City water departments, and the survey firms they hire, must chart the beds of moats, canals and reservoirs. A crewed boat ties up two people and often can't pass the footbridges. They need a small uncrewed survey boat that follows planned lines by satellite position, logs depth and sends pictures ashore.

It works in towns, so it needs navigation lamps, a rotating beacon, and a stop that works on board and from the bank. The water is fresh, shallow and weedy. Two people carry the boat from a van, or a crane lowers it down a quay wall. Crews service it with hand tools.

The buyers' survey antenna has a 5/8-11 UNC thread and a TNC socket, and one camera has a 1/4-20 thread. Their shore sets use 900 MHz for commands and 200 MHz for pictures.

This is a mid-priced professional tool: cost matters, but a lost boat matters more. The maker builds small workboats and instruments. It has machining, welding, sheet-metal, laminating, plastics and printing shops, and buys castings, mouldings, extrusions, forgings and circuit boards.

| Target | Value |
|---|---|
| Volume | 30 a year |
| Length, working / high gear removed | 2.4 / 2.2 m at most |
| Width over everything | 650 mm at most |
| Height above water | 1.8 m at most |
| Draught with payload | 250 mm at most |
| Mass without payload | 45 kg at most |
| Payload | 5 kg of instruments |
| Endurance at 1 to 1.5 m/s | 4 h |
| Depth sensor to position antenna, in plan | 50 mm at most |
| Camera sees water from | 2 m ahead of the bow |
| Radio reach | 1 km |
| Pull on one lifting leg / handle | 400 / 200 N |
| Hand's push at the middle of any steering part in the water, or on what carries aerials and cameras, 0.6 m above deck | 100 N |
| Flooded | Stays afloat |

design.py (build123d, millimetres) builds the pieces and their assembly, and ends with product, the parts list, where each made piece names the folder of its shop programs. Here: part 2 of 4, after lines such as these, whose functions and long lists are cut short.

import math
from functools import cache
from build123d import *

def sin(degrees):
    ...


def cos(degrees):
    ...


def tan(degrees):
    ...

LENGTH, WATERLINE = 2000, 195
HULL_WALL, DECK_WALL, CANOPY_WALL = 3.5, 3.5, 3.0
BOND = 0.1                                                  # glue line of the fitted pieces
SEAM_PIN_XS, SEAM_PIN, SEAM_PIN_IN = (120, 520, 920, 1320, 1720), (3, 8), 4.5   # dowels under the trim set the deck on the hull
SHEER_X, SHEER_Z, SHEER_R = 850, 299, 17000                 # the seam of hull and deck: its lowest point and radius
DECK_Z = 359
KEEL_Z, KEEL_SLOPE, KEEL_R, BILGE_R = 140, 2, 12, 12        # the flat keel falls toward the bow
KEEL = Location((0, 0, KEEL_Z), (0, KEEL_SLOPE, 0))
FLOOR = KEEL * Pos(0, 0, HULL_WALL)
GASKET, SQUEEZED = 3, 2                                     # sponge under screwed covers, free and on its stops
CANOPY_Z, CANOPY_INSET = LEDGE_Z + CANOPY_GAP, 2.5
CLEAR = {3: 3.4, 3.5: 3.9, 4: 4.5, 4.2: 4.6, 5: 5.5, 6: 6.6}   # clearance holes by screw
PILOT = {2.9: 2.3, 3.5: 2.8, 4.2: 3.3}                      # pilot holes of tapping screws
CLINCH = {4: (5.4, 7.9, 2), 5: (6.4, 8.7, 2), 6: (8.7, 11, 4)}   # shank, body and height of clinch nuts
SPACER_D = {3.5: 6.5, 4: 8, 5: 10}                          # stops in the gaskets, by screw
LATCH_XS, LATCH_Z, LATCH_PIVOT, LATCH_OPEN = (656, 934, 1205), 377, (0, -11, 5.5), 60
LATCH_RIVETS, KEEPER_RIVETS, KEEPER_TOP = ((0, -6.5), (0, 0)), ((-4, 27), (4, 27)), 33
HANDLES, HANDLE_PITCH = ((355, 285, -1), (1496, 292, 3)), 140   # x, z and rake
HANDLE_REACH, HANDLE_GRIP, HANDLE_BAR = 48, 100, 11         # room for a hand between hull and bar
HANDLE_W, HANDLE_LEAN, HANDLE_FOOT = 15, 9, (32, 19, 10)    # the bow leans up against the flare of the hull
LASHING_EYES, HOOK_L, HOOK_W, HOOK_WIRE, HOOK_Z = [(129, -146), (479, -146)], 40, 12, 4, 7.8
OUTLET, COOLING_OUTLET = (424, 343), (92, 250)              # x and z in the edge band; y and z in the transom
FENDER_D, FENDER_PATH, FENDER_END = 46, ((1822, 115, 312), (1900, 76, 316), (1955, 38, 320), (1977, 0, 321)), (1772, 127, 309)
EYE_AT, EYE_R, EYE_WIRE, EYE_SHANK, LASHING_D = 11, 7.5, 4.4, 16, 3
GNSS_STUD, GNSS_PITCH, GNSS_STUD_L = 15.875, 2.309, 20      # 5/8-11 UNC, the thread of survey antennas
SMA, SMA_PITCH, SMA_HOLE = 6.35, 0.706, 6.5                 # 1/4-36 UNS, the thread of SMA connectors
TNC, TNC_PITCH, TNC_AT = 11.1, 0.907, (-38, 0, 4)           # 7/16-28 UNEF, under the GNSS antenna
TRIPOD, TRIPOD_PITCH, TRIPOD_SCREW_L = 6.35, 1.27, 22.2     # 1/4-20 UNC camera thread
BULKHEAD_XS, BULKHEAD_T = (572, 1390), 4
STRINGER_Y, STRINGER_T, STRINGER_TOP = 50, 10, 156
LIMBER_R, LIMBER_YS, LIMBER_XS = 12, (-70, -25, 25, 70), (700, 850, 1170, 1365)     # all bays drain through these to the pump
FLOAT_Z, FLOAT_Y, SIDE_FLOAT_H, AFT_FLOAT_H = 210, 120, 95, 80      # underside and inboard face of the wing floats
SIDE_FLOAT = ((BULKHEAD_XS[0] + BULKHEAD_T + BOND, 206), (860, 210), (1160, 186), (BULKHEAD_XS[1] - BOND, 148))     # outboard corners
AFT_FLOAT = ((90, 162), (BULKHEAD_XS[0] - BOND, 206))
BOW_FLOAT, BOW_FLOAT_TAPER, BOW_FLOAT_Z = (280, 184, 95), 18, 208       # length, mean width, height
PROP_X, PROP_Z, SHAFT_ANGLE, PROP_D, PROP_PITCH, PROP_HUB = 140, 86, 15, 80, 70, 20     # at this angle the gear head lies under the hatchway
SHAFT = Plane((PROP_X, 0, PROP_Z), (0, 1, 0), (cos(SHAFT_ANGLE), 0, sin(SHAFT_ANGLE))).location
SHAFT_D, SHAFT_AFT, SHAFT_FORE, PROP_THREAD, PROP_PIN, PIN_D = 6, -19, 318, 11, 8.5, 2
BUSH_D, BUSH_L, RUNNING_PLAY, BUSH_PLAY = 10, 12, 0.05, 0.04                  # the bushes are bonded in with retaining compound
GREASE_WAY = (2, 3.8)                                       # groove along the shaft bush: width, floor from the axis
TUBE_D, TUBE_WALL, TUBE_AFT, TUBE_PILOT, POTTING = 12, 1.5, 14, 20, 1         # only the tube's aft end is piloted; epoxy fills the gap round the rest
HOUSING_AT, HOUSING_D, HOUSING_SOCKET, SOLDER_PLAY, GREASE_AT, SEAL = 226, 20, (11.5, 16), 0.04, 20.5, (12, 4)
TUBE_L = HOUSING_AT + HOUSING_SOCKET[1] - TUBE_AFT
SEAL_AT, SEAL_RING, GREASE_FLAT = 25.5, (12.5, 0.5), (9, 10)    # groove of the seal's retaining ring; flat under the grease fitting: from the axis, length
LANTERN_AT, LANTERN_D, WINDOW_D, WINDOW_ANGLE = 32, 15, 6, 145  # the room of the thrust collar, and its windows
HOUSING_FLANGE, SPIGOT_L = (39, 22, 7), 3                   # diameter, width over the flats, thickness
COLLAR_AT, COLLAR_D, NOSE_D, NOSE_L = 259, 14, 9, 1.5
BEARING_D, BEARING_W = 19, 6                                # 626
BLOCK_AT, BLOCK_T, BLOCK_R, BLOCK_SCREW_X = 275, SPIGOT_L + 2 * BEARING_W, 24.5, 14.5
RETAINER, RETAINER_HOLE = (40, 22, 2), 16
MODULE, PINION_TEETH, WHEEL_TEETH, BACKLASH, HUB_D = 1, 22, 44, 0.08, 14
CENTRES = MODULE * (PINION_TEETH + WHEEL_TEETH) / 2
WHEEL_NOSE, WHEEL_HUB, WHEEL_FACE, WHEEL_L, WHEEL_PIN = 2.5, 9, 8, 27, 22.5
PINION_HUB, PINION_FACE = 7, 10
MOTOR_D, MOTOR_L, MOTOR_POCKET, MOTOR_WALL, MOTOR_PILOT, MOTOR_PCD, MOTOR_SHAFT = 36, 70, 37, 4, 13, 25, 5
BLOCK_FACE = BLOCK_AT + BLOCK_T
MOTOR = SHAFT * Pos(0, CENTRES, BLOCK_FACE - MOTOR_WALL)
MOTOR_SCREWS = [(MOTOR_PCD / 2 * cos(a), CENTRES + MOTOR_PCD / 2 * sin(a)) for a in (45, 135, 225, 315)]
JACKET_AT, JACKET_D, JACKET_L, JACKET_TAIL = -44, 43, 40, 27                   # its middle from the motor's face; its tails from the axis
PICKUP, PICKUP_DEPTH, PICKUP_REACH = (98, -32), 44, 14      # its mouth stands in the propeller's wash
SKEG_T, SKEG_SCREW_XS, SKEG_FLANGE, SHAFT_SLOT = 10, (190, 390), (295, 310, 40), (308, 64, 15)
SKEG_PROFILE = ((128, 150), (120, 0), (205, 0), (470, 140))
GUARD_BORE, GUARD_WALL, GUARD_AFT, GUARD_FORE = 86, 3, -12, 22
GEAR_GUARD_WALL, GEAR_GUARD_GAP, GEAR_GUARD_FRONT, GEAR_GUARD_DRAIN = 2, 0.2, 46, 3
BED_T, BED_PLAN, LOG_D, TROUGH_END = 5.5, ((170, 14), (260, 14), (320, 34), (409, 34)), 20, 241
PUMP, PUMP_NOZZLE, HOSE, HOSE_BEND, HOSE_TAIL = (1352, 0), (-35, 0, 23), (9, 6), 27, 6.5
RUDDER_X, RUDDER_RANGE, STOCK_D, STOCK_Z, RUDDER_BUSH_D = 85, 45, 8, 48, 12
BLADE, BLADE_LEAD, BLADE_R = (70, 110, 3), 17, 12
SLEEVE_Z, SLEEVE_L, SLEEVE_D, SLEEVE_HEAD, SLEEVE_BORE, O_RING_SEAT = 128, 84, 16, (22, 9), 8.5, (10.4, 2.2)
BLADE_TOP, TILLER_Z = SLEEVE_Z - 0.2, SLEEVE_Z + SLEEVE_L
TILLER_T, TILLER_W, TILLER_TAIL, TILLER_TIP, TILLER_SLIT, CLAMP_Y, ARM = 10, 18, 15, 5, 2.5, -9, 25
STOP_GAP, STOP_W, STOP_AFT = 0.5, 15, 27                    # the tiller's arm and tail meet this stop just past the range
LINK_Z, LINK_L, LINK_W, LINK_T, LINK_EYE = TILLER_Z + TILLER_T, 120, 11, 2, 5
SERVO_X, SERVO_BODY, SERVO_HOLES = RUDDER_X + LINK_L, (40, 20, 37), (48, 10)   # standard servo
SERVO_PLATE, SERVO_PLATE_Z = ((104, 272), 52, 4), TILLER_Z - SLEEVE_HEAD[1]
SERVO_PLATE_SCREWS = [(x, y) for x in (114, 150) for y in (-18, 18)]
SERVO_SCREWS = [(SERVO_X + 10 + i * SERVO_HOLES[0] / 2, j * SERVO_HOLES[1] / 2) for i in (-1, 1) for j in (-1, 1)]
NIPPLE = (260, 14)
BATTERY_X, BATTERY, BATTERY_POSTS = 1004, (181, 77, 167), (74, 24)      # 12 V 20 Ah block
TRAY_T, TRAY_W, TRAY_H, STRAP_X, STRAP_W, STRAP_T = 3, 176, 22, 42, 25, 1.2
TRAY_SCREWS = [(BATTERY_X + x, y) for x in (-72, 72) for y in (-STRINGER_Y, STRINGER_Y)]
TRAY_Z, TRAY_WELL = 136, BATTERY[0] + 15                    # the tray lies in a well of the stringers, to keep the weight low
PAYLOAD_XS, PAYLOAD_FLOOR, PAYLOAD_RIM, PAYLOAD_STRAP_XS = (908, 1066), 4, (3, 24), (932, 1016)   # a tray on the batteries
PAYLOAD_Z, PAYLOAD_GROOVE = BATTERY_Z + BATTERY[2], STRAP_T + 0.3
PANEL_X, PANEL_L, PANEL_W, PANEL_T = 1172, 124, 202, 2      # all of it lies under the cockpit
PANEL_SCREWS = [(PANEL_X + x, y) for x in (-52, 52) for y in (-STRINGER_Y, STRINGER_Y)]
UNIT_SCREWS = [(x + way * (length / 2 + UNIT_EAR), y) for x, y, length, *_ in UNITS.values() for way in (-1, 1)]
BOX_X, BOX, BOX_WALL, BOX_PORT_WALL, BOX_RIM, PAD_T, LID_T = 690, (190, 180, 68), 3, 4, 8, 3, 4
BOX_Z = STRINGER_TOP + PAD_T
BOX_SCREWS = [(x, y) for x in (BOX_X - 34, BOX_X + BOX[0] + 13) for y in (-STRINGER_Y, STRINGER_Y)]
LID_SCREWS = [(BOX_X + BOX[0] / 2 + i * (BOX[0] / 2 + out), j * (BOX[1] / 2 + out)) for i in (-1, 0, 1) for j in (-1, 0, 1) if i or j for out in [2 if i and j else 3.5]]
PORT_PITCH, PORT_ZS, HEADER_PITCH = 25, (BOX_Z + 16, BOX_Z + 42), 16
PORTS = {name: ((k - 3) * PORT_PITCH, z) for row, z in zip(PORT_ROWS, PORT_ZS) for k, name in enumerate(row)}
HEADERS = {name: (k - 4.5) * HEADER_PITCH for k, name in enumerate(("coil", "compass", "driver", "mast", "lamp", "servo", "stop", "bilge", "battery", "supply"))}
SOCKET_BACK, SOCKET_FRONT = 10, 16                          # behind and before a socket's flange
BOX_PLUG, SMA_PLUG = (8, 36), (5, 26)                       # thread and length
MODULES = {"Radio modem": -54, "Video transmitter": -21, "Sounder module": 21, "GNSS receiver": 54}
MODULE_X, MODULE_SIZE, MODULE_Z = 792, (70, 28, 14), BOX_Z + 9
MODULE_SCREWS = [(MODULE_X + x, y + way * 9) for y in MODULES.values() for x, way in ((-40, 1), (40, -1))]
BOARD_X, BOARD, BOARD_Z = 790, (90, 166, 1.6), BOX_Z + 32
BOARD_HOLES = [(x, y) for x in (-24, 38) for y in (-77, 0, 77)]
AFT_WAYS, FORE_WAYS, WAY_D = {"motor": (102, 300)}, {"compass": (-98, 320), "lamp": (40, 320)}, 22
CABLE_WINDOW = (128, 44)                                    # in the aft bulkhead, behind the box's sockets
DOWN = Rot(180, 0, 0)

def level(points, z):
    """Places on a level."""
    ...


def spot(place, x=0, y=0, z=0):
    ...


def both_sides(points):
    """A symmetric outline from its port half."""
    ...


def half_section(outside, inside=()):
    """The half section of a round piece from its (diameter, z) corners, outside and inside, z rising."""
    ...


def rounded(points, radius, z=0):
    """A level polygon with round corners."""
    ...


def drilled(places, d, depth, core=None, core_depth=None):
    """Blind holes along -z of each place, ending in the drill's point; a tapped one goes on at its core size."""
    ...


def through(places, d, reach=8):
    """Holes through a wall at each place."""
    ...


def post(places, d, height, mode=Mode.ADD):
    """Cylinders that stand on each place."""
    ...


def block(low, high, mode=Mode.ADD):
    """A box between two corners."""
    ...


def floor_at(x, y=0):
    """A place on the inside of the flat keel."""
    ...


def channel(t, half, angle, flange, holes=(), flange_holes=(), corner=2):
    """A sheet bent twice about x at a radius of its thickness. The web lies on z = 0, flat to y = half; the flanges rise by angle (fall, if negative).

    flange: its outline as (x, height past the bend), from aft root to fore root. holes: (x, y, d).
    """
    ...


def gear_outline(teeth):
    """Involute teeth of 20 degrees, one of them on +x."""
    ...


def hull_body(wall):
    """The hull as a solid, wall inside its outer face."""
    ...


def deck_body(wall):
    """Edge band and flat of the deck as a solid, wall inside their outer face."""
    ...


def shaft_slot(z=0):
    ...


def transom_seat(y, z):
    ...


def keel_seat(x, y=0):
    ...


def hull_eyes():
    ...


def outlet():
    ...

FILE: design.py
# ================================================================ Frames and buoyancy
def bulkhead(x, ways, window=None):
    """Fills hull and deck at x; drawn with x to port and y up."""
    station = Plane.YZ.offset(x)
    hull, deck = (station.to_local_coords(section(body, station, mode=Mode.PRIVATE).face()) for body in (hull_body(HULL_WALL), deck_body(DECK_WALL)))
    with BuildPart() as frame:
        extrude(Pos(0, -0.25) * deck, amount=BULKHEAD_T, dir=(0, 0, 1))
        block((-300, 0, 0), (300, SHEER_Z - 5, BULKHEAD_T))
        with BuildPart(mode=Mode.INTERSECT):
            extrude(Pos(0, 0.25) * hull, amount=BULKHEAD_T, dir=(0, 0, 1))
            block((-STRINGER_Y, SHEER_Z, 0), (STRINGER_Y, DECK_Z, BULKHEAD_T))
            extrude(Pos(0, 20) * hull, amount=BULKHEAD_T, dir=(0, 0, 1))
        for y in (-STRINGER_Y, STRINGER_Y):
            block((y - STRINGER_T / 2 - BOND, 0, 0), (y + STRINGER_T / 2 + BOND, STRINGER_TOP + BOND, BULKHEAD_T), Mode.SUBTRACT)
        through(level([(y, floor_at(x).position.Z) for y in LIMBER_YS], 0), 2 * LIMBER_R)
        through(level(ways.values(), 0), WAY_D)
        if window:
            with BuildSketch():
                with Locations((0, sum(PORT_ZS) / 2)):
                    RectangleRounded(*window, 10)
            extrude(amount=BULKHEAD_T, mode=Mode.SUBTRACT)
    return frame.part


def make_aft_bulkhead():
    return bulkhead(BULKHEAD_XS[0], AFT_WAYS, CABLE_WINDOW)


def make_fore_bulkhead():
    return bulkhead(BULKHEAD_XS[1] + BULKHEAD_T, FORE_WAYS)


# Pilot holes in the stringer's top edge, by depth
STRINGER_PILOTS = {depth: [Pos(x, z, STRINGER_T / 2) * Rot(-90, 0, 0) for x, y in screws if y > 0]
                   for screws, z, depth in ((BOX_SCREWS + PANEL_SCREWS, STRINGER_TOP, 25), (TRAY_SCREWS, TRAY_Z, 19))}
STRINGER_PILOT_D = PILOT[4.2]


def stringer_outline():
    """Drawn with x forward and y up; it lies on the flat keel."""
    x0, x1 = BULKHEAD_XS[0], BULKHEAD_XS[1] + BULKHEAD_T
    with BuildSketch() as outline:
        Polygon(*[(x, floor_at(x).position.Z + BOND) for x in (x0, x1)], (x1, STRINGER_TOP), (x0, STRINGER_TOP), align=None)
        with Locations([(x, floor_at(x).position.Z) for x in LIMBER_XS]):
            Circle(LIMBER_R, mode=Mode.SUBTRACT)
        with Locations((BATTERY_X, STRINGER_TOP)):
            RectangleRounded(TRAY_WELL, 2 * (STRINGER_TOP - TRAY_Z), 5, mode=Mode.SUBTRACT)
        with Locations([(BATTERY_X + x, TRAY_Z + 2) for x in (-STRAP_X, STRAP_X)]):
            RectangleRounded(STRAP_W + 10, 12, 5, mode=Mode.SUBTRACT)
    return outline.sketch


def make_stringer():
    with BuildPart() as stringer:
        extrude(stringer_outline(), amount=STRINGER_T)
        for depth, places in STRINGER_PILOTS.items():
            drilled(places, STRINGER_PILOT_D, depth)
    return stringer.part


def float_plan(outboard):
    """A port wing float from above; turned over, it fits to starboard."""
    return [(outboard[0][0], FLOAT_Y), (outboard[-1][0], FLOAT_Y), *reversed(outboard)]


def wing_float(outboard, height):
    with BuildPart() as foam:
        with BuildSketch():
            Polygon(*float_plan(outboard), align=None)
        extrude(amount=height / 2, both=True)
    return foam.part


def make_side_float():
    return wing_float(SIDE_FLOAT, SIDE_FLOAT_H)


def make_aft_float():
    return wing_float(AFT_FLOAT, AFT_FLOAT_H)


def make_bow_float():
    length, width, height = BOW_FLOAT
    with BuildPart() as foam:
        with BuildSketch():
            Polygon(*both_sides([(x, width / 2 - x * tan(BOW_FLOAT_TAPER)) for x in (-length / 2, length / 2)]), align=None)
        extrude(amount=height)
    return foam.part


# ================================================================ Drive
POTTING_AT, POTTING_D = TUBE_AFT + TUBE_PILOT, TUBE_D + 2 * POTTING
TROUGH_AT, TROUGH_D, TROUGH_TOP = HOUSING_AT - POTTING, HOUSING_D + 2 * POTTING, -2
FLANGE_FACE = BLOCK_AT - HOUSING_AT                         # on the seal housing
FLANGE_BACK, HOUSING_L = FLANGE_FACE - HOUSING_FLANGE[2], FLANGE_FACE + SPIGOT_L


def make_skeg():
    """Fin, shaft boss and propeller guard in one, bonded and screwed under the keel."""
    with BuildPart() as skeg:
        with BuildSketch(Plane.XZ) as fin:
            Polygon(*SKEG_PROFILE, align=None)
            fillet(fin.vertices().group_by(Axis.Y)[0], 14)
        extrude(amount=SKEG_T / 2, both=True)
        fillet([e for e in skeg.edges() if abs(e.center().Y) > 1 and e.center().Z < 100], 4)
        post([SHAFT * Pos(0, 0, -40)], GUARD_BORE, 40 + TUBE_AFT, Mode.SUBTRACT)
        with Locations(SHAFT):
            ring = half_section([(GUARD_BORE + 2, GUARD_AFT), (GUARD_BORE + 2 * GUARD_WALL, GUARD_AFT + 6), (GUARD_BORE + 2 * GUARD_WALL, GUARD_FORE)],
                                [(GUARD_BORE - 0.4, GUARD_AFT), (GUARD_BORE - 0.4, GUARD_FORE - 3), (GUARD_BORE + 2, GUARD_FORE)])
            add(Solid.revolve(ring, 360, Axis.Z))
            block((-GUARD_BORE / 2 - 1, -2, TUBE_AFT), (GUARD_BORE / 2 + 1, 2, GUARD_FORE - 1))
        post([SHAFT * Pos(0, 0, TUBE_AFT + 0.5)], LOG_D, TUBE_L)
        with BuildSketch(Plane(KEEL * Pos(SKEG_FLANGE[0], 0, -2.5))):
            SlotOverall(*SKEG_FLANGE[1:])
        extrude(amount=4)
        split(bisect_by=Plane(KEEL), keep=Keep.BOTTOM)
        post([SHAFT], TUBE_D + 0.2, POTTING_AT, Mode.SUBTRACT)
        post([SHAFT * Pos(0, 0, POTTING_AT)], POTTING_D, TUBE_L, Mode.SUBTRACT)
        drilled([keel_seat(x) * DOWN for x in SKEG_SCREW_XS], PILOT[4.2], 13)
    return skeg.part


def make_drive_bed():
    """Shaft log, bonded on the floor: the seal housing is potted in its trough, and a ledge keeps the flange level."""
    with BuildPart() as bed:
        with BuildSketch(Plane(FLOOR * Pos(0, 0, -1))):
            Polygon(*both_sides(BED_PLAN), align=None)
        extrude(amount=BED_T + 1)
        post([SHAFT], LOG_D, TROUGH_AT)
        with Locations(SHAFT):
            block((-TROUGH_D / 2 - 3, -40, TROUGH_AT - 10), (TROUGH_D / 2 + 3, TROUGH_TOP, TROUGH_END))
            block((-14, -40, HOUSING_AT + FLANGE_BACK), (14, -HOUSING_FLANGE[1] / 2 - POTTING, BLOCK_AT - 1))
        split(bisect_by=Plane(FLOOR))
        post([SHAFT], POTTING_D, TROUGH_AT, Mode.SUBTRACT)
        post([SHAFT * Pos(0, 0, TROUGH_AT)], TROUGH_D, TROUGH_END - TROUGH_AT, Mode.SUBTRACT)
        post([SHAFT * Pos(0, 0, TROUGH_AT - 15) * Rot(-90, 0, 0)], 5, LOG_D, Mode.SUBTRACT)    # the epoxy is injected here
        through([floor_at(x) for x in SKEG_SCREW_XS], CLEAR[4.2])
    return bed.part


def make_shaft_potting():
    """Epoxy round tube and housing and in the hull's slot; it takes up what skeg, hull and bed are out of line."""
    with BuildPart() as resin:
        extrude(shaft_slot(), amount=WATERLINE)
        split(bisect_by=Plane(KEEL))
        split(bisect_by=Plane(FLOOR), keep=Keep.BOTTOM)
        post([SHAFT * Pos(0, 0, POTTING_AT)], POTTING_D, HOUSING_AT - POTTING_AT)
        with BuildPart():
            post([SHAFT * Pos(0, 0, TROUGH_AT)], TROUGH_D, TROUGH_END - TROUGH_AT)
            split(bisect_by=Plane(SHAFT * Pos(0, TROUGH_TOP) * Rot(90, 0, 0)))
        post([SHAFT], TUBE_D, HOUSING_AT, Mode.SUBTRACT)
        post([SHAFT * Pos(0, 0, HOUSING_AT)], HOUSING_D, HOUSING_L, Mode.SUBTRACT)
    return resin.part


TUBE_END = HOUSING_SOCKET[0] - SOLDER_PLAY
TUBE_PROFILE = [(TUBE_D, 0), (TUBE_D, TUBE_L - HOUSING_SOCKET[1]), (TUBE_END, TUBE_L - HOUSING_SOCKET[1]), (TUBE_END, TUBE_L - 0.4), (TUBE_END - 0.8, TUBE_L)]
TUBE_BORE = [(BUSH_D + 0.4, 0), (BUSH_D, 0.4), (BUSH_D, BUSH_L), (TUBE_D - 2 * TUBE_WALL, BUSH_L), (TUBE_D - 2 * TUBE_WALL, TUBE_L)]


def make_stern_tube():
    with BuildPart() as tube:
        revolve(half_section(TUBE_PROFILE, TUBE_BORE), Axis.Z)
    return tube.part


RING_AT, SPIGOT_D, CHAMBER_D = SEAL_AT + SEAL[1], BEARING_D - 0.02, 10
HOUSING_PROFILE = [(HOUSING_D - 1, 0), (HOUSING_D, 0.5), (HOUSING_D, FLANGE_BACK), (HOUSING_FLANGE[0], FLANGE_BACK), (HOUSING_FLANGE[0], FLANGE_FACE),
                   (SPIGOT_D, FLANGE_FACE), (SPIGOT_D, HOUSING_L - 0.4), (SPIGOT_D - 0.8, HOUSING_L)]
HOUSING_BORE = [(HOUSING_SOCKET[0] + 0.4, 0), (HOUSING_SOCKET[0], 0.4), HOUSING_SOCKET, (CHAMBER_D, HOUSING_SOCKET[1]), (CHAMBER_D, SEAL_AT),
                (SEAL[0], SEAL_AT), (SEAL[0], LANTERN_AT - 0.8), (SEAL[0] + 0.8, LANTERN_AT), (LANTERN_D, LANTERN_AT), (LANTERN_D, HOUSING_L)]
GREASE_PORT = Pos(GREASE_FLAT[0], 0, GREASE_AT) * Rot(0, 90, 0)
COLLAR_SCREW = Pos(COLLAR_D / 2, 0, 4) * Rot(0, 90, 0)
WINDOW = Pos(0, 0, COLLAR_AT - HOUSING_AT) * Rot(0, 0, WINDOW_ANGLE) * COLLAR_SCREW * Pos(0, 0, (HOUSING_D - COLLAR_D) / 2)
BLOCK_SCREWS = [(x, 0) for x in (-BLOCK_SCREW_X, BLOCK_SCREW_X)]


def make_seal_housing():
    """Its spigot centres the bearing block on the seal. The upper window is for the collar's screw, the lower lets out what the seal weeps."""
    with BuildPart() as housing:
        revolve(half_section(HOUSING_PROFILE, HOUSING_BORE), Axis.Z)
        Box(HOUSING_FLANGE[0] + 2, HOUSING_FLANGE[1], 2 * HOUSING_L, mode=Mode.INTERSECT)
        post([Pos(0, 0, RING_AT)], *SEAL_RING, Mode.SUBTRACT)
        with Locations(GREASE_PORT):
            Box(GREASE_FLAT[1], HOUSING_D, HOUSING_D, align=(Align.CENTER, Align.CENTER, Align.MIN), mode=Mode.SUBTRACT)
        through([GREASE_PORT], 5, GREASE_FLAT[0])
        through([WINDOW], WINDOW_D, HOUSING_D + 1)
        through(level(BLOCK_SCREWS, FLANGE_FACE), 4)
    return housing.part


def bush_profiles(seat_d, shaft_d):
    """Outside and bore of a plain bush."""
    d, bore = seat_d - BUSH_PLAY, shaft_d + RUNNING_PLAY
    return [(d, 0), (d, BUSH_L - 0.8), (seat_d - 0.5, BUSH_L)], [(bore, 0), (bore, BUSH_L - 0.3), (bore + 0.6, BUSH_L)]


def make_shaft_bush():
    """Its groove lets grease through, so that a grease gun can't burst the lip seal."""
    with BuildPart() as bush:
        revolve(half_section(*bush_profiles(BUSH_D, SHAFT_D)), Axis.Z)
        block((0, -GREASE_WAY[0] / 2, 0), (GREASE_WAY[1], GREASE_WAY[0] / 2, BUSH_L), Mode.SUBTRACT)
    return bush.part


SHAFT_PROFILE = [(3.8, SHAFT_AFT), (5, SHAFT_AFT + 0.6), (5, SHAFT_AFT + PROP_THREAD), (3.9, SHAFT_AFT + PROP_THREAD), (3.9, SHAFT_AFT + PROP_THREAD + 2),
                 (SHAFT_D, SHAFT_AFT + PROP_THREAD + 2), (SHAFT_D, SHAFT_FORE - 1), (SHAFT_D - 1, SHAFT_FORE)]
PROP_PIN_HOLE = Pos(0, 0, PROP_PIN) * Rot(0, 90, 0)
WHEEL_PIN_THREAD = Pos(0, SHAFT_D / 2, BLOCK_FACE + WHEEL_PIN) * Rot(-90, 0, 0)


def make_propeller_shaft():
    """It runs in the bush aft and in the pair of ball bearings forward, and nowhere between."""
    with BuildPart() as shaft:
        revolve(half_section(SHAFT_PROFILE), Axis.Z)
        through([PROP_PIN_HOLE], PIN_D)
        through([WHEEL_PIN_THREAD], 3)
    return shaft.part


COLLAR_L, COLLAR_BORE = BLOCK_AT + SPIGOT_L - COLLAR_AT, SHAFT_D + 0.03
COLLAR_PROFILE = [(COLLAR_D, 0), (COLLAR_D, COLLAR_L - NOSE_L - 0.4), (COLLAR_D - 0.8, COLLAR_L - NOSE_L), (NOSE_D, COLLAR_L - NOSE_L), (NOSE_D, COLLAR_L)]


def make_thrust_collar():
    with BuildPart() as collar:
        revolve(half_section(COLLAR_PROFILE, [(COLLAR_BORE, 0), (COLLAR_BORE, COLLAR_L)]), Axis.Z)
        through([COLLAR_SCREW], 3, COLLAR_D / 2)
    return collar.part


def block_outline(out=0, z=0):
    with BuildSketch(Plane.XY.offset(z)) as outline:
        with Locations((0, CENTRES / 2)):
            SlotCenterToCenter(CENTRES, 2 * (BLOCK_R + out), 90)
    return outline.sketch


GEAR_GUARD_SCREW = Pos(0, CENTRES + BLOCK_R, BLOCK_T / 2) * Rot(-90, 0, 0)

def make_bearing_block():
    """One bore takes both bearings and the seal housing's spigot."""
    with BuildPart() as body:
        extrude(block_outline(), amount=BLOCK_T)
        Hole(BEARING_D / 2)
        chamfer([e for e in body.edges().filter_by(GeomType.CIRCLE) if e.radius < BLOCK_R - 1], 0.4)
        post([Pos(0, CENTRES)], MOTOR_POCKET, BLOCK_T - MOTOR_WALL, Mode.SUBTRACT)
        through([Pos(0, CENTRES, BLOCK_T)], MOTOR_PILOT)
        through(level(MOTOR_SCREWS, BLOCK_T), CLEAR[3])
        through(level(BLOCK_SCREWS, 0), CLEAR[4], BLOCK_T)
        through([GEAR_GUARD_SCREW], 3)
    return body.part


def make_gear_guard():
    """A cup that shuts both gears in; it is drawn on the bearing block, over which it slips."""
    with BuildPart() as cup:
        extrude(block_outline(GEAR_GUARD_GAP + GEAR_GUARD_WALL, 2), amount=GEAR_GUARD_FRONT + GEAR_GUARD_WALL - 2)
        extrude(block_outline(GEAR_GUARD_GAP), amount=GEAR_GUARD_FRONT, mode=Mode.SUBTRACT)
        through([GEAR_GUARD_SCREW], CLEAR[3], 3)
        through([Pos(0, -BLOCK_R, BLOCK_T + GEAR_GUARD_DRAIN / 2) * Rot(90, 0, 0)], GEAR_GUARD_DRAIN, 3)
    return cup.part


def make_bearing_retainer():
    with BuildPart() as plate:
        with BuildSketch():
            RectangleRounded(*RETAINER[:2], 5)
            Circle(RETAINER_HOLE / 2, mode=Mode.SUBTRACT)
            with Locations(BLOCK_SCREWS):
                Circle(CLEAR[4] / 2, mode=Mode.SUBTRACT)
        extrude(amount=RETAINER[2])
    return plate.part


WHEEL_HUB_PROFILE = [(NOSE_D, 0), (NOSE_D, WHEEL_NOSE), (HUB_D, WHEEL_NOSE), (HUB_D, WHEEL_L)]
WHEEL_PIN_HOLE, WHEEL_PIN_D = Pos(0, HUB_D / 2, WHEEL_PIN) * Rot(-90, 0, 0), 3.1
PINION_SCREW = Pos(0, HUB_D / 2, PINION_HUB / 2) * Rot(-90, 0, 0)


def make_gear_wheel():
    """A screw through hub and shaft is its cross pin."""
    with BuildPart() as wheel:
        extrude(Pos(0, 0, WHEEL_HUB) * gear_outline(WHEEL_TEETH), amount=WHEEL_FACE)
        revolve(half_section(WHEEL_HUB_PROFILE), Axis.Z)
        Hole(SHAFT_D / 2)
        through([WHEEL_PIN_HOLE], WHEEL_PIN_D, HUB_D + 1)
    return wheel.part


def make_pinion():
    with BuildPart() as pinion:
        extrude(Pos(0, 0, PINION_HUB) * gear_outline(PINION_TEETH), amount=PINION_FACE)
        post([Pos()], HUB_D, PINION_HUB)
        Hole(MOTOR_SHAFT / 2)
        through([PINION_SCREW], 3, HUB_D / 2)
    return pinion.part


# ================================================================ Steering
def make_steering_bed():
    """Bonded on the floor; it holds the rudder sleeve upright, and carries the servo plate and the tiller's stop."""
    low, nose = KEEL_Z - 10, RUDDER_X - (TILLER_W / 2 + STOP_GAP) / cos(RUDDER_RANGE)
    with BuildPart() as bed:
        with BuildSketch(Plane(FLOOR * Pos(110, 0, -1))):
            RectangleRounded(104, 60, 10)
        extrude(amount=BED_T + 1)
        through([floor_at(*PICKUP)], 26)
        post([Pos(RUDDER_X, 0, low)], SLEEVE_D + 10, SERVO_PLATE_Z - low)
        with BuildSketch(Plane.XY.offset(low)):
            Polygon(*both_sides([(RUDDER_X - STOP_AFT, STOP_W / 2), (nose - STOP_W / 2 * tan(RUDDER_RANGE), STOP_W / 2), (nose - tan(RUDDER_RANGE), 1)]), align=None)
        extrude(amount=LINK_Z - 2 - low)
        block((RUDDER_X - STOP_AFT, -STOP_W / 2, low), (RUDDER_X, STOP_W / 2, SERVO_PLATE_Z))
        post(level(SERVO_PLATE_SCREWS, low), 11, SERVO_PLATE_Z - low)
        block((RUDDER_X, -1.5, low), (SERVO_PLATE_SCREWS[-1][0], 1.5, SERVO_PLATE_Z - 2))
        for x, y in SERVO_PLATE_SCREWS[1::2]:
            block((x - 1.5, -y, low), (x + 1.5, y, SERVO_PLATE_Z - 2))
        split(bisect_by=Plane(FLOOR))
        with Locations((RUDDER_X, 0, SERVO_PLATE_Z)):
            CounterSinkHole(SLEEVE_D / 2 + 0.1, SLEEVE_D / 2 + 0.8, SLEEVE_L, 90)
        drilled(level(SERVO_PLATE_SCREWS, SERVO_PLATE_Z), PILOT[4.2], 14)
    return bed.part


SLEEVE_PROFILE = [(SLEEVE_D - 1, 0), (SLEEVE_D, 0.5), (SLEEVE_D, SLEEVE_L - SLEEVE_HEAD[1]), (SLEEVE_HEAD[0], SLEEVE_L - SLEEVE_HEAD[1]), (SLEEVE_HEAD[0], SLEEVE_L - 0.5), (SLEEVE_HEAD[0] - 1, SLEEVE_L)]
SLEEVE_HOLE = [(RUDDER_BUSH_D + 0.6, 0), (RUDDER_BUSH_D, 0.3), (RUDDER_BUSH_D, BUSH_L), (SLEEVE_BORE, BUSH_L),
               (SLEEVE_BORE, SLEEVE_L - BUSH_L - O_RING_SEAT[1]), (O_RING_SEAT[0], SLEEVE_L - BUSH_L - O_RING_SEAT[1]), (O_RING_SEAT[0], SLEEVE_L - BUSH_L),
               (RUDDER_BUSH_D, SLEEVE_L - BUSH_L), (RUDDER_BUSH_D, SLEEVE_L - 0.3), (RUDDER_BUSH_D + 0.6, SLEEVE_L)]


def make_rudder_sleeve():
    with BuildPart() as sleeve:
        revolve(half_section(SLEEVE_PROFILE, SLEEVE_HOLE), Axis.Z)
    return sleeve.part


def make_rudder_bush():
    with BuildPart() as bush:
        revolve(half_section(*bush_profiles(RUDDER_BUSH_D, STOCK_D)), Axis.Z)
    return bush.part


STOCK_L, STOCK_FLAT = LINK_Z - STOCK_Z, (3.5, 8)            # flat for the set screw: from the axis, length
STOCK_PROFILE = [(STOCK_D, 0), (STOCK_D, STOCK_L - 1), (STOCK_D - 1, STOCK_L)]


def make_rudder_stock():
    with BuildPart() as stock:
        revolve(half_section(STOCK_PROFILE), Axis.Z)
        block((STOCK_FLAT[0], -STOCK_D, STOCK_L - STOCK_FLAT[1]), (STOCK_D, STOCK_D, STOCK_L), Mode.SUBTRACT)
    return stock.part


def make_rudder_blade():
    """Drawn flat, from the top of the stock's slot, with y up."""
    chord, depth, t = BLADE
    with BuildPart() as blade:
        with BuildSketch() as outline:
            with Locations((BLADE_LEAD, 0)):
                Rectangle(chord, depth, align=Align.MAX)
            fillet(outline.vertices().group_by(Axis.Y)[0], BLADE_R)
            fillet(outline.vertices().group_by(Axis.Y)[-1], 4)
            Rectangle(STOCK_D + 0.1, BLADE_TOP - STOCK_Z, align=(Align.CENTER, Align.MAX), mode=Mode.SUBTRACT)
        extrude(amount=t)
    return blade.part


def tiller_outline():
    with BuildSketch() as outline:
        Polygon((-TILLER_W / 2, -TILLER_TAIL), (TILLER_W / 2, -TILLER_TAIL), (TILLER_W / 2, TILLER_TAIL), (TILLER_TIP - 0.5, ARM + TILLER_TIP),
                (0.5 - TILLER_TIP, ARM + TILLER_TIP), (-TILLER_W / 2, TILLER_TAIL), align=None)
        fillet(outline.vertices().group_by(Axis.Y)[-1], 4)
        fillet(outline.vertices().group_by(Axis.Y)[0], 1)
    return outline.sketch


TILLER_SCREWS = [Pos(TILLER_W / 2, y, TILLER_T / 2) * Rot(0, 90, 0) for y in (CLAMP_Y, 0)]


def make_tiller():
    with BuildPart() as tiller:
        extrude(tiller_outline(), amount=TILLER_T)
        Hole(STOCK_D / 2)
        block((-TILLER_SLIT / 2, -TILLER_TAIL, 0), (TILLER_SLIT / 2, 0, TILLER_T), Mode.SUBTRACT)
        through([Pos(0, ARM)], 3, TILLER_T)
        through(TILLER_SCREWS[:1], 3, TILLER_W)
        through(TILLER_SCREWS[:1], CLEAR[3], TILLER_W / 2)
        through(TILLER_SCREWS[1:], 3, TILLER_W / 2)
    return tiller.part


def make_steering_link():
    with BuildPart() as link:
        with BuildSketch():
            SlotCenterToCenter(LINK_L, LINK_W)
            with GridLocations(LINK_L, 0, 2, 1):
                Circle(LINK_EYE / 2, mode=Mode.SUBTRACT)
        extrude(amount=LINK_T)
    return link.part


LINK_BUSH_H, LINK_BUSH_BORE = LINK_T + 1.2, 3.1
LINK_BUSH_PROFILE = [(8, 0), (8, 1), (LINK_EYE - 0.06, 1), (LINK_EYE - 0.06, LINK_BUSH_H)]


def make_link_bush():
    with BuildPart() as bush:
        revolve(half_section(LINK_BUSH_PROFILE, [(LINK_BUSH_BORE, 0), (LINK_BUSH_BORE, LINK_BUSH_H)]), Axis.Z)
    return bush.part


def make_servo_plate():
    (x0, x1), width, t = SERVO_PLATE
    with BuildPart() as plate:
        extrude(rounded(both_sides([(x0, width / 2), (x1, width / 2)]), 6), amount=t)
        block((SERVO_X - 10.3, -SERVO_BODY[1] / 2 - 0.3, 0), (SERVO_X + SERVO_BODY[0] - 9.7, SERVO_BODY[1] / 2 + 0.3, t), Mode.SUBTRACT)
        through(level(SERVO_PLATE_SCREWS, 0), CLEAR[4.2])
        through(level(SERVO_SCREWS, 0), 3)
        through(level([NIPPLE], 0), 6)
    return plate.part


# ================================================================ Electrics
STRAP_Y = BATTERY[1] + STRAP_T / 2 + 0.5
# The tray is drawn with x to port.
TRAY = dict(t=TRAY_T, half=BATTERY[0] / 2 + 0.5, angle=90, flange=[(-TRAY_W / 2, 0), (-TRAY_W / 2, TRAY_H - 6), (TRAY_W / 2, TRAY_H - 6), (TRAY_W / 2, 0)], corner=5,
            holes=[(y, x - BATTERY_X, CLEAR[4]) for x, y in TRAY_SCREWS])
TRAY_SLOTS = [(x, y) for x in (-STRAP_Y, STRAP_Y) for y in (-STRAP_X, STRAP_X)]
TRAY_SLOT, TRAY_COUNTERSINK = (STRAP_W + 0.6, 4), 8.2


def make_battery_tray():
    with BuildPart() as tray:
        add(channel(**TRAY))
        with Locations([(x, y, TRAY_T) for x, y, _ in TRAY["holes"]]):
            CounterSinkHole(CLEAR[4] / 2, TRAY_COUNTERSINK / 2, TRAY_T, 90)
        with BuildSketch():
            with Locations(TRAY_SLOTS):
                SlotOverall(*TRAY_SLOT, 90)
        extrude(amount=TRAY_T, mode=Mode.SUBTRACT)
    return tray.part


def make_payload_tray():
    """Held by the battery straps, which pass through its rims; its own straps lie in grooves under it."""
    (x0, x1), (rim, height), half = PAYLOAD_XS, PAYLOAD_RIM, STRAP_Y - STRAP_T / 2
    with BuildPart() as tray:
        extrude(rounded(both_sides([(x0, half), (x1, half)]), 6), amount=height)
        extrude(rounded(both_sides([(x0 + rim, half - rim), (x1 - rim, half - rim)]), 6 - rim, PAYLOAD_FLOOR), amount=height, mode=Mode.SUBTRACT)
        for xs, low, high in (((BATTERY_X - STRAP_X, BATTERY_X + STRAP_X), PAYLOAD_FLOOR, height), (PAYLOAD_STRAP_XS, 0, PAYLOAD_GROOVE)):
            for x in xs:
                block((x - STRAP_W / 2 - 0.5, -half, low), (x + STRAP_W / 2 + 0.5, half, high), Mode.SUBTRACT)
    return tray.part


PANEL = dict(t=PANEL_T, half=PANEL_W / 2, angle=90, flange=[(-PANEL_L / 2, 0), (-PANEL_L / 2, 10), (PANEL_L / 2, 10), (PANEL_L / 2, 0)], corner=4,
             holes=[(x - PANEL_X, y, CLEAR[4.2]) for x, y in PANEL_SCREWS] + [(x - PANEL_X, y, CLINCH[4][0]) for x, y in UNIT_SCREWS])


def make_power_panel():
    return channel(**PANEL)


SOCKETS = {name: Pos(BOX_X + BOX_PORT_WALL, y, z) * Rot(0, -90, 0) for name, (y, z) in PORTS.items()}     # on the wall's inside, facing aft
BOX_TOP = BOX_Z + BOX[2]


def box_outline(out, z=0):
    return rounded(both_sides([(BOX_X - out, BOX[1] / 2 + out), (BOX_X + BOX[0] + out, BOX[1] / 2 + out)]), 6 + out / 2, z)


def box_room(z=0):
    return rounded(both_sides([(BOX_X + BOX_PORT_WALL, BOX[1] / 2 - BOX_WALL), (BOX_X + BOX[0] - BOX_WALL, BOX[1] / 2 - BOX_WALL)]), 3, z)


def make_electronics_box():
    floor = BOX_Z + BOX_WALL
    posts = [(BOARD_X + x, y) for x, y in BOARD_HOLES]
    with BuildPart() as box:
        extrude(box_outline(0, BOX_Z), amount=BOX[2])
        extrude(box_outline(BOX_RIM, BOX_TOP - 10), amount=10)
        for x, y in BOX_SCREWS:
            with BuildSketch(Plane.XY.offset(BOX_Z)):
                SlotCenterPoint(((x + BOX_X + BOX[0] / 2) / 2, y), (x, y), 18)
            extrude(amount=5)
        extrude(box_room(floor), amount=BOX[2], mode=Mode.SUBTRACT)
        post(level(MODULE_SCREWS, floor), 8, MODULE_Z - floor)
        post(level(posts, floor), 7, BOARD_Z - floor)
        post(level(LID_SCREWS, BOX_TOP), SPACER_D[3.5], SQUEEZED)
        through(level(BOX_SCREWS, BOX_Z), CLEAR[4.2])
        for names, d in ((HEADERS, 12.5), (MODULES, SMA_HOLE + 0.2)):
            through([SOCKETS[name] for name in names], d, BOX_PORT_WALL + 1)
        drilled(level(MODULE_SCREWS, MODULE_Z), PILOT[2.9], 7)
        drilled(level(posts, BOARD_Z), PILOT[2.9], 10)
        through(level(LID_SCREWS, BOX_TOP - 4), PILOT[3.5], 6)
    return box.part


def make_electronics_lid():
    with BuildPart() as lid:
        extrude(box_outline(BOX_RIM), amount=LID_T)
        through(level(LID_SCREWS, 0), CLEAR[3.5])
    return lid.part


def make_lid_gasket():
    with BuildPart() as gasket:
        extrude(box_outline(BOX_RIM), amount=GASKET)
        extrude(box_room(), amount=GASKET, mode=Mode.SUBTRACT)
        through(level(LID_SCREWS, 0), SPACER_D[3.5] + 0.3)
    return gasket.part


def make_controller_board():
    with BuildPart() as board:
        with BuildSketch():
            Rectangle(*BOARD[:2])
            with Locations(BOARD_HOLES):
                Circle(1.6, mode=Mode.SUBTRACT)
        extrude(amount=BOARD[2])
    return board.part


# ================================================================ Standard parts
HEADS = {"ISO4762": {3: (5.5, 3), 4: (7, 4), 5: (8.5, 5), 6: (10, 6)}, "ISO7380": {3: (5.7, 1.65), 4: (7.6, 2.2), 5: (9.5, 2.75), 6: (10.5, 3.3), TRIPOD: (11.1, 3.35)},
         "TAPPING": {2.9: (5.5, 2.4), 3.5: (6.6, 2.9), 4.2: (8, 3.5)}}
NUTS = {4: (7, 3.2, 5), 5: (8, 4.7, 6.2), SMA: (8, 2, 2), 10: (16, 5, 5), 12: (18, 6, 6), 16: (24, 8, 8), 20: (27, 8, 8)}   # flats, hexagon, whole height


def hexagon(flats, z, height, mode=Mode.ADD):
    corners = [(flats / 2 / cos(30) * cos(60 * k), flats / 2 / cos(30) * sin(60 * k), z) for k in range(6)]
    add(Solid.extrude(Face(Wire.make_polygon(corners)), (0, 0, height)), mode=mode)


def turned(outside, inside=()):
    with BuildPart() as part:
        revolve(half_section(outside, inside), Axis.Z)
    return part.part


@cache
def make_screw(kind, d, length):
    """A screw as its name gives it; the origin lies under its head."""
    tip = [(0.2 * d, -length), (d, 0.8 * d - length)] if kind in ("TAPPING", "WOOD") else [(0.76 * d, -length), (d, 0.12 * d - length)]
    with BuildPart() as screw:
        if kind in HEADS:
            head, height = HEADS[kind][d]
            crown = [(head, 0.9 * height), (0.9 * head, height)] if kind == "ISO4762" else [(head, 0.2 * height), (0.85 * head, 0.55 * height), (0.45 * head, height)]
            revolve(half_section([*tip, (d, 0), (head, 0), *crown]), Axis.Z)
            hexagon((0.8 if kind == "ISO4762" else 0.6) * d, 0.45 * height, height, Mode.SUBTRACT)
        else:
            revolve(half_section([*tip, (d, -d / 2), (2 * d, 0)] if kind == "WOOD" else [*tip, (d, 0)]), Axis.Z)
            hexagon(d / 2, -d / 2, d, Mode.SUBTRACT)
    return screw.part


@cache
def make_nut(d):
    flats, height, whole = NUTS[d]
    with BuildPart() as nut:
        hexagon(flats, 0, height)
        post([Pos()], 0.93 * flats, whole)
        Hole(d / 2)
    return nut.part


def make_washer(bore, outside, thickness):
    return turned([(outside, 0), (outside, thickness)], [(bore, 0), (bore, thickness)])


def make_clinch_nut(d):
    shank, body, height = CLINCH[d]
    return turned([(shank, -0.9), (shank, 0), (body, 0), (body, height)], [(d, -0.9), (d, height)])


def make_dowel():
    d, length = SEAM_PIN
    return turned([(d - 0.6, 0), (d, 0.3), (d, length - 0.3), (d - 0.6, length)])


def make_rivet(grip):
    return turned([(0.2, -grip - 1.8), (3.8, -grip - 1.2), (5.2, -grip), (3, -grip), (3, 0), (5.2, 0), (3.8, 1.2), (0.2, 1.8)])


def make_pin():
    """A slotted spring pin, as it sits in its hole."""
    with BuildPart() as pin:
        revolve(half_section([(1.7, 0), (PIN_D + 0.04, 0.4), (PIN_D + 0.04, HUB_D - 0.4), (1.7, HUB_D)], [(1.2, 0), (1.2, HUB_D)]), Axis.Z)
        block((0, -0.1, 0), (PIN_D, 0.1, HUB_D), Mode.SUBTRACT)
    return pin.part


def make_o_ring():
    with BuildPart() as ring:
        Torus(STOCK_D / 2 + 0.75, 0.75)
    return ring.part


def make_lip_seal():
    return turned([(SEAL[0] - 0.4, 0), (SEAL[0] + 0.2, 0.6), (SEAL[0] + 0.2, SEAL[1])], [(10.5, 0), (10.5, 2.6), (7.5, 2.6), (7.5, 0.6), (SHAFT_D - 0.2, 1), (6.6, SEAL[1])])


def make_gland():
    with BuildPart() as gland:
        revolve(half_section([(12, -8), (12, 5.5), (16.7, 5.5), (16.7, 16), (15.9, 17), (12, 22)]), Axis.Z)
        hexagon(15, 0, 3.5)
        Hole(3.5)
    return gland.part


# ================================================================ Bought units
def make_propeller():
    """Three blades, right-handed; a slot in the hub takes the drive pin"""
    with BuildPart() as blade:
        for r, chord, thick in ((6, 13, 3.4), (16, 22, 2.6), (27, 27, 1.9), (35, 21, 1.4), (PROP_D / 2 - 0.5, 8, 0.9)):
            with BuildSketch(Plane.YZ.offset(r)):
                Ellipse(chord / 2, thick / 2, rotation=math.degrees(math.atan2(PROP_PITCH, 2 * math.pi * r)))
        loft()
    with BuildPart() as screw:
        revolve(half_section([(12, -PROP_HUB / 2), (16, -6), (16, PROP_HUB / 2)]), Axis.Z)
        with PolarLocations(0, 3, 30):
            add(blade.part)
        Hole(SHAFT_D / 2 + 0.02)
        block((-9, -PIN_D / 2 - 0.03, PROP_PIN - PIN_D / 2), (9, PIN_D / 2 + 0.03, PROP_HUB), Mode.SUBTRACT)
    return screw.part


def make_motor_stator():
    with BuildPart() as motor:
        revolve(half_section([(MOTOR_D - 3, -MOTOR_L), (MOTOR_D, 1.5 - MOTOR_L), (MOTOR_D, 0), (MOTOR_PILOT - 0.04, 0), (MOTOR_PILOT - 0.04, 2)],
                             [(0, -MOTOR_L), (0, 8 - MOTOR_L), (17, 8 - MOTOR_L), (17, -8), (MOTOR_SHAFT + 0.06, -8), (MOTOR_SHAFT + 0.06, 2)]), Axis.Z)
        drilled([Pos(x, y - CENTRES) for x, y in MOTOR_SCREWS], 3, 6)
    return motor.part


def make_motor_rotor():
    with BuildPart() as rotor:
        revolve(half_section([(16, 8.1 - MOTOR_L), (16, -8.1), (MOTOR_SHAFT, -8.1), (MOTOR_SHAFT, 21.5), (MOTOR_SHAFT - 1, 22)]), Axis.Z)
        block((-3, 2, 4), (3, 3, 22), Mode.SUBTRACT)
    return rotor.part


JACKET_TAILS = [Rot(0, 0, angle) * Pos(JACKET_TAIL, 0, JACKET_AT) * DOWN for angle in (180, 0)]     # inlet and outlet; z runs aft


def make_cooling_jacket():
    """Drawn on the motor's face. Water runs round the can between two O-rings, which are left out"""
    aft, fore, grip = JACKET_AT - JACKET_L / 2, JACKET_AT + JACKET_L / 2, MOTOR_D - 0.04
    with BuildPart() as jacket:
        revolve(half_section([(JACKET_D, aft), (JACKET_D, fore)], [(grip, aft), (grip, aft + 5), (JACKET_D - 3, aft + 5), (JACKET_D - 3, fore - 5), (grip, fore - 5), (grip, fore)]), Axis.Z)
        with Locations(JACKET_TAILS):
            block((JACKET_D / 2 - JACKET_TAIL - 1, -4.5, -4.5), (4.5, 4.5, 4.5))
        post(JACKET_TAILS, HOSE_TAIL, 20)
        post([tail * Pos(0, 0, -2.5) for tail in JACKET_TAILS], 5, 23, Mode.SUBTRACT)
        post([tail * Rot(0, -90, 0) for tail in JACKET_TAILS], 4.8, JACKET_TAIL - MOTOR_D / 2, Mode.SUBTRACT)
    return jacket.part


def make_servo_case():
    """The origin lies on the output's axis, under the mounting ears."""
    length, width, height = SERVO_BODY
    with BuildPart() as servo:
        block((-10, -width / 2, -27), (length - 10, width / 2, height - 27))
        fillet(servo.edges().filter_by(Axis.Z), 1.5)
        block((-17.5, -9, 0), (length - 2.5, 9, 2.5))
        through([Pos(x - SERVO_X, y) for x, y in SERVO_SCREWS], CLEAR[3], 3)
        post([Pos(0, 0, 0)], 6.06, height, Mode.SUBTRACT)
    return servo.part


def make_servo_output():
    """The splined output with its horn."""
    top = LINK_Z - SERVO_PLATE_Z - SERVO_PLATE[2]
    with BuildPart() as horn:
        with BuildSketch(Plane.XY.offset(top - 4)):
            Circle(7)
            SlotCenterPoint((0, ARM / 2), (0, ARM), 9)
        extrude(amount=4)
        revolve(half_section([(6, 0.05), (6, top + 1), (4, top + 1.8)]), Axis.Z)
        through([Pos(0, ARM, top)], 3)
    return horn.part


def make_grease_fitting():
    with BuildPart() as fitting:
        revolve(half_section([(5, -4), (5, 0), (8, 0), (8, 13), (6.5, 13), (6.5, 15)]), Axis.Z)
        hexagon(8, 0, 5)
        Hole(1.2)
    return fitting.part


def make_grease_nipple():
    with BuildPart() as nipple:
        revolve(half_section([(3, -12), (3, -6), (6, -6), (6, 4), (4, 7), (6.4, 9), (6.4, 10.5), (3, 12)]), Axis.Z)
        hexagon(8, 0, 4)
        Hole(0.8)
    return nipple.part


def make_transducer():
    """A through-hull mushroom; the origin lies on the face that bears on its gasket."""
    return turned([(36, -14), (43, -11), (46, -4), (46, 0), (20, 0), (20, 29), (18, 30)])


def make_bilge_pump():
    """Submersible: it draws from the bilge through the slots of its strainer, and has a hose on its outlet only"""
    with BuildPart() as pump:
        revolve(half_section([(46, 0), (46, 14), (40, 16), (40, 30), (33, 32), (33, 58), (28, 62)]), Axis.Z)
        with PolarLocations(23, 14):
            Box(4, 3, 9, align=(Align.CENTER, Align.CENTER, Align.MIN), mode=Mode.SUBTRACT)
        post([Pos(*PUMP_NOZZLE) * Rot(0, 90, 0)], HOSE_TAIL, 20)
        post([Pos(*PUMP_NOZZLE) * Rot(0, 90, 0)], 5, 15, Mode.SUBTRACT)
    return pump.part


@cache
def hose_ends():
    """The places at which each hose ends on its tails; z runs along the hose."""
    def on_fitting(place):
        return place * DOWN * Pos(0, 0, 13.5)

    inlet, discharge = (MOTOR * tail * Pos(0, 0, 7) for tail in JACKET_TAILS)
    return {"bilge": (floor_at(*PUMP) * Pos(*PUMP_NOZZLE) * Rot(0, -90, 0) * Pos(0, 0, -13), on_fitting(outlet())),
            "inlet": (on_fitting(keel_seat(*PICKUP)), inlet), "discharge": (discharge, on_fitting(transom_seat(*COOLING_OUTLET)))}


def hose(name, lead_out, lead_in, *way):
    """A hose that leaves and meets its tails straight, and runs by the points between."""
    start, end = hose_ends()[name]
    with BuildPart() as tube:
        with BuildLine() as line:
            FilletPolyline(spot(start), spot(start, z=lead_out), *way, spot(end, z=lead_in), spot(end), radius=HOSE_BEND)
        with BuildSketch(Plane(start)):
            Circle(HOSE[0] / 2)
            Circle(HOSE[1] / 2, mode=Mode.SUBTRACT)
        sweep(path=line.line)
    return tube.part


def make_bilge_hose():
    """Along the floor and through a limber hole, then up to the outlet."""
    return hose("bilge", 30, 42, *[spot(floor_at(x, LIMBER_YS[1]), z=HOSE[0] / 2 + 0.5) for x in (1220, BULKHEAD_XS[0] - 24)], (490, -80, 170), (432, -92, 296))


def make_inlet_hose():
    return hose("inlet", 44, 40)


def make_discharge_hose():
    return hose("discharge", 40, 36)


def make_hose_clip():
    with BuildPart() as clip:
        Cylinder(HOSE[0] / 2 + 0.4, 5)
        block((0, -2, -2.5), (HOSE[0] / 2 + 3, 2, 2.5))
        Hole(HOSE[0] / 2 - 0.2)
    return clip.part


def make_skin_fitting():
    return turned([(HOSE_TAIL - 0.5, -24), (HOSE_TAIL + 0.5, -21), (HOSE_TAIL, -21), (HOSE_TAIL, -13), (10, -13), (10, 0), (15, 0), (15, 1.5), (12, 3)], [(5, -24), (5, 3)])


def make_water_pickup():
    """A skin fitting whose tube is bent to face forward."""
    with BuildPart() as pickup:
        with BuildLine() as line:
            FilletPolyline((0, 0, 2), (0, 0, PICKUP_DEPTH), (PICKUP_REACH, 0, PICKUP_DEPTH), radius=10)
        with BuildSketch(Plane.XY.offset(2)):
            Circle(3.5)
            Circle(2.5, mode=Mode.SUBTRACT)
        sweep(path=line.line)
        add(make_skin_fitting())
    return pickup.part


def make_drain_socket():
    return turned([(16, -14), (16, 0), (26, 0), (26, 1.5), (24, 2.5)], [(10, -14), (10, 2.5)])


def make_drain_plug():
    """Its O-ring is left out"""
    with BuildPart() as plug:
        revolve(half_section([(10, -8), (10, 2.5), (18, 2.5), (18, 5.5)]), Axis.Z)
        block((-8, -2, 5.5), (8, 2, 13))
    return plug.part


def make_handle():
    with BuildPart() as handle:
        bolt, grip, top = HANDLE_PITCH / 2, HANDLE_GRIP / 2, HANDLE_REACH + HANDLE_BAR
        with BuildSketch():
            with Locations((-bolt, 0), (bolt, 0)):
                SlotOverall(*HANDLE_FOOT[:2])
        extrude(amount=HANDLE_FOOT[2])
        fillet(handle.edges().group_by(Axis.Z)[-1], 3)
        with BuildPart() as bow:
            with BuildSketch(Plane.XZ.rotated((-HANDLE_LEAN, 0, 0))) as outline:
                half = [(grip + HANDLE_BAR - 5, top), (bolt - 4, 3), (bolt - 12, 3), (grip - 3, HANDLE_REACH)]
                Polygon(*[(-x, z) for x, z in half], *reversed(half), align=None)
                fillet(outline.vertices().group_by(Axis.Y)[-2], 24)
                fillet(outline.vertices().group_by(Axis.Y)[-1], 24 + HANDLE_BAR)
            extrude(amount=HANDLE_W / 2, both=True)
            fillet([e for e in bow.edges() if e.center().Z > HANDLE_FOOT[2] and abs(e.tangent_at(0.5).Y) < 0.5], 3.5)
        with Locations([(x, 0, 2 * HANDLE_FOOT[2]) for x in (-bolt, bolt)]):
            CounterBoreHole(3.5, 5.75, 2 * HANDLE_FOOT[2] - 7)
    return handle.part


def make_eye_bolt():
    with BuildPart() as eye:
        revolve(half_section([(4, -EYE_SHANK), (5, 0.5 - EYE_SHANK), (5, 0), (12, 0), (12, 1.5), (7, 4.5)]), Axis.Z)
        with Locations((0, 0, EYE_AT)):
            Torus(EYE_R, EYE_WIRE / 2, rotation=(90, 0, 0))
    return eye.part


HOOK_BEAK = 35                                              # its gate closes between beak and heel
HOOK_TIP, HOOK_HEEL = Vector(HOOK_W / 2 * (1 - cos(HOOK_BEAK)), HOOK_W / 2 * sin(HOOK_BEAK)), Vector(HOOK_L / 2, HOOK_W / 2)


def make_snap_hook():
    """The origin lies in the wire at its nose."""
    r = HOOK_W / 2
    with BuildPart() as hook:
        with BuildLine() as path:
            ThreePointArc(HOOK_TIP, (0, 0), (r, -r))
            Line((r, -r), (HOOK_L - r, -r))
            ThreePointArc((HOOK_L - r, -r), (HOOK_L, 0), (HOOK_L - r, r))
            Line((HOOK_L - r, r), HOOK_HEEL)
        with BuildSketch(Plane.YZ.offset(HOOK_HEEL.X)):
            with Locations((r, 0)):
                Circle(HOOK_WIRE / 2)
        sweep(path=path.line)
    return hook.part


def make_hook_gate():
    with BuildPart() as gate:
        with Locations(Plane((HOOK_HEEL + HOOK_TIP) / 2, z_dir=HOOK_TIP - HOOK_HEEL)):
            Cylinder(1.2, HOOK_L)
        split(bisect_by=Plane(HOOK_TIP, z_dir=(sin(HOOK_BEAK), cos(HOOK_BEAK), 0)))
        split(bisect_by=Plane.YZ.offset(HOOK_HEEL.X), keep=Keep.BOTTOM)
    return gate.part


def make_latch_base():
    """The origin lies on the trunk, with y up its wall."""
    with BuildPart() as base:
        block((-7, -15, 0), (7, 3, 1))
        for x in (-7, 6):
            block((x, LATCH_PIVOT[1] - 2.8, 0), (x + 1, LATCH_PIVOT[1] + 2.8, LATCH_PIVOT[2]))
            post([Pos(x, *LATCH_PIVOT[1:]) * Rot(0, 90, 0)], 5.6, 1)
        post([Pos(-9, *LATCH_PIVOT[1:]) * Rot(0, 90, 0)], 2.4, 18)
        through(level(LATCH_RIVETS, 0), 3.1, 1.5)
    return base.part


def make_latch_lever():
    pivot = Pos(-8.6, *LATCH_PIVOT[1:]) * Rot(0, 90, 0)
    with BuildPart() as lever:
        with BuildSketch(Plane.YZ):
            Polygon((-11, 1.5), (9, 1.5), (14, 7), (KEEPER_TOP, 7), (KEEPER_TOP, 3.5), (KEEPER_TOP + 1.5, 3.5), (KEEPER_TOP + 1.5, 8.5), (12, 9.5), (-11, 9.5), align=None)
        extrude(amount=8.6, both=True)
        post([pivot], 8, 17.2)
        block((-7.15, -16, 0), (7.15, 13, 8.4), Mode.SUBTRACT)
        block((-7.15, -16, 0), (7.15, -11, 10), Mode.SUBTRACT)
        post([pivot], 2.5, 18, Mode.SUBTRACT)
    return lever.part


def make_latch_keeper():
    with BuildPart() as keeper:
        block((-8, KEEPER_TOP - 11, -CANOPY_INSET), (8, KEEPER_TOP, 1 - CANOPY_INSET))
        block((-8, KEEPER_TOP - 1.5, -CANOPY_INSET), (8, KEEPER_TOP, 6))
        through(level(KEEPER_RIVETS, -CANOPY_INSET), 3.1, 1.5)
    return keeper.part


def make_reflector(length):
    with BuildPart() as lens:
        with BuildSketch():
            RectangleRounded(length, 12, 4)
        extrude(amount=3)
        chamfer(lens.faces().sort_by(Axis.Z)[-1].edges(), 1)
    return lens.part

@cache
def lashings():
    """For each end of the fender: the place of its loop, and the span from the eye bolt to the fender's eyelet."""
    loops = []
    for hand, bolt in zip((-1, 1), hull_eyes()):
        eye, eyelet = Plane(bolt * Pos(0, 0, EYE_AT)), Vector(FENDER_END[0] + 5, hand * FENDER_END[1], FENDER_END[2])
        along_wire = (eyelet - eye.origin).cross(eye.y_dir).normalized()
        wire = eye.origin + eye.y_dir.cross(along_wire) * EYE_R
        loops.append((Plane((wire + eyelet) / 2, eyelet - wire, along_wire).location, (eyelet - wire).length))
    return loops


def make_lashing(d=LASHING_D):
    width = EYE_WIRE + LASHING_D + 0.04
    with BuildPart() as loop:
        with BuildSketch(mode=Mode.PRIVATE) as path:
            SlotCenterToCenter(lashings()[0][1], width)
        with BuildSketch(Plane.YZ):
            with Locations((width / 2, 0)):
                Circle(d / 2)
        sweep(path=path.wire())
    return loop.part


def make_fender():
    """A soft sausage fender, bent round the bow, with an eyelet in each end."""
    with BuildPart() as fender:
        with BuildLine() as spine:
            Spline([*[(x, -y, z) for x, y, z in FENDER_PATH[:-1]], *reversed(FENDER_PATH)])
        with BuildSketch(spine.line.edge() ^ 0):
            Circle(FENDER_D / 2)
        sweep(path=spine.line)
        for end, hand in zip(fender.faces().filter_by(GeomType.PLANE).sort_by(Axis.Y), (-1, 1)):
            mouth = Plane(end)
            neck = Vector(FENDER_END[0], hand * FENDER_END[1], FENDER_END[2])
            rings = [Wire.make_circle(r, Plane(mouth.origin + (neck - mouth.origin) * k, mouth.x_dir, mouth.z_dir)) for k, r in ((0, FENDER_D / 2), (0.5, 18), (1, 6))]
            add(Solid.make_loft(rings))
        with Locations([place for place, _ in lashings()]):
            add(make_lashing(LASHING_D + 0.04), mode=Mode.SUBTRACT)
    return fender.part


def make_gnss_antenna():
    with BuildPart() as antenna:
        with BuildSketch(Plane.XZ):
            with BuildLine():
                Polyline((0, 48), (0, 0), (27, 0), (31, 12), (42, 17), (59, 19), (59, 24), (57.5, 24), (57.5, 31), (59, 31), (59, 34))
                TangentArc((0, 48), (59, 34), tangent=(1, 0))
            make_face()
        revolve(axis=Axis.Z)
        post([Pos()], GNSS_STUD, GNSS_STUD_L + 2, Mode.SUBTRACT)
        post([Pos(TNC_AT)], TNC, 14)
    return antenna.part


def make_antenna_plug():
    return turned([(5, -20), (8, -8), (14, -6), (14, 7)], [(0, -20), (0, 0), (TNC, 0), (TNC, 7)])


def make_deck_seal():
    """Its split insert comes out to let a plug pass, and is drawn in one piece with it"""
    return turned([(20, -14), (20, 0), (38, 0), (38, 9), (34, 13), (20, 15)], [(16, -14), (16, 2), (4, 2), (4, 15)])


def make_deck_plug():
    """Shuts a spare cable way for the payload."""
    return turned([(20, -14), (20, 0), (38, 0), (38, 8), (34, 10)], [(16, -14), (16, 4), (0, 4), (0, 10)])


def make_mast_socket():
    return turned([(16, -16), (16, 0), (38, 0), (38, 7), (24, 7), (24, 14)])


def make_mast_plug():
    return turned([(36, 7), (36, 11), (32, 16), (20, 18)], [(24, 7), (24, 14), (0, 14), (0, 18)])


def make_plug_boot():
    return turned([(12, 18), (10, 26), (9, 80)], [(6.5, 18), (6.5, 80)])


def panel_socket(d, flats, back):
    """Fitted from behind, with its lead on it; the origin lies on the face of its flange."""
    with BuildPart() as socket:
        revolve(half_section([(back, -SOCKET_BACK), (back, 0), (d, 0), (d, SOCKET_FRONT)]), Axis.Z)
        hexagon(flats, -3, 3)
    return socket.part


def make_box_socket():
    return panel_socket(12, 15, 10)


def make_socket_nut():
    with BuildPart() as nut:
        hexagon(15, 0, 3)
        Hole(6)
    return nut.part


def make_box_plug():
    """The origin lies on the socket's end."""
    thread, length = BOX_PLUG
    return turned([(15, -thread), (15, 4), (12, 4), (12, 16), (7, length - thread)], [(12, -thread), (12, 0), (0, 0), (0, length - thread)])


def make_sma_socket():
    return panel_socket(SMA, 9.5, 4.5)
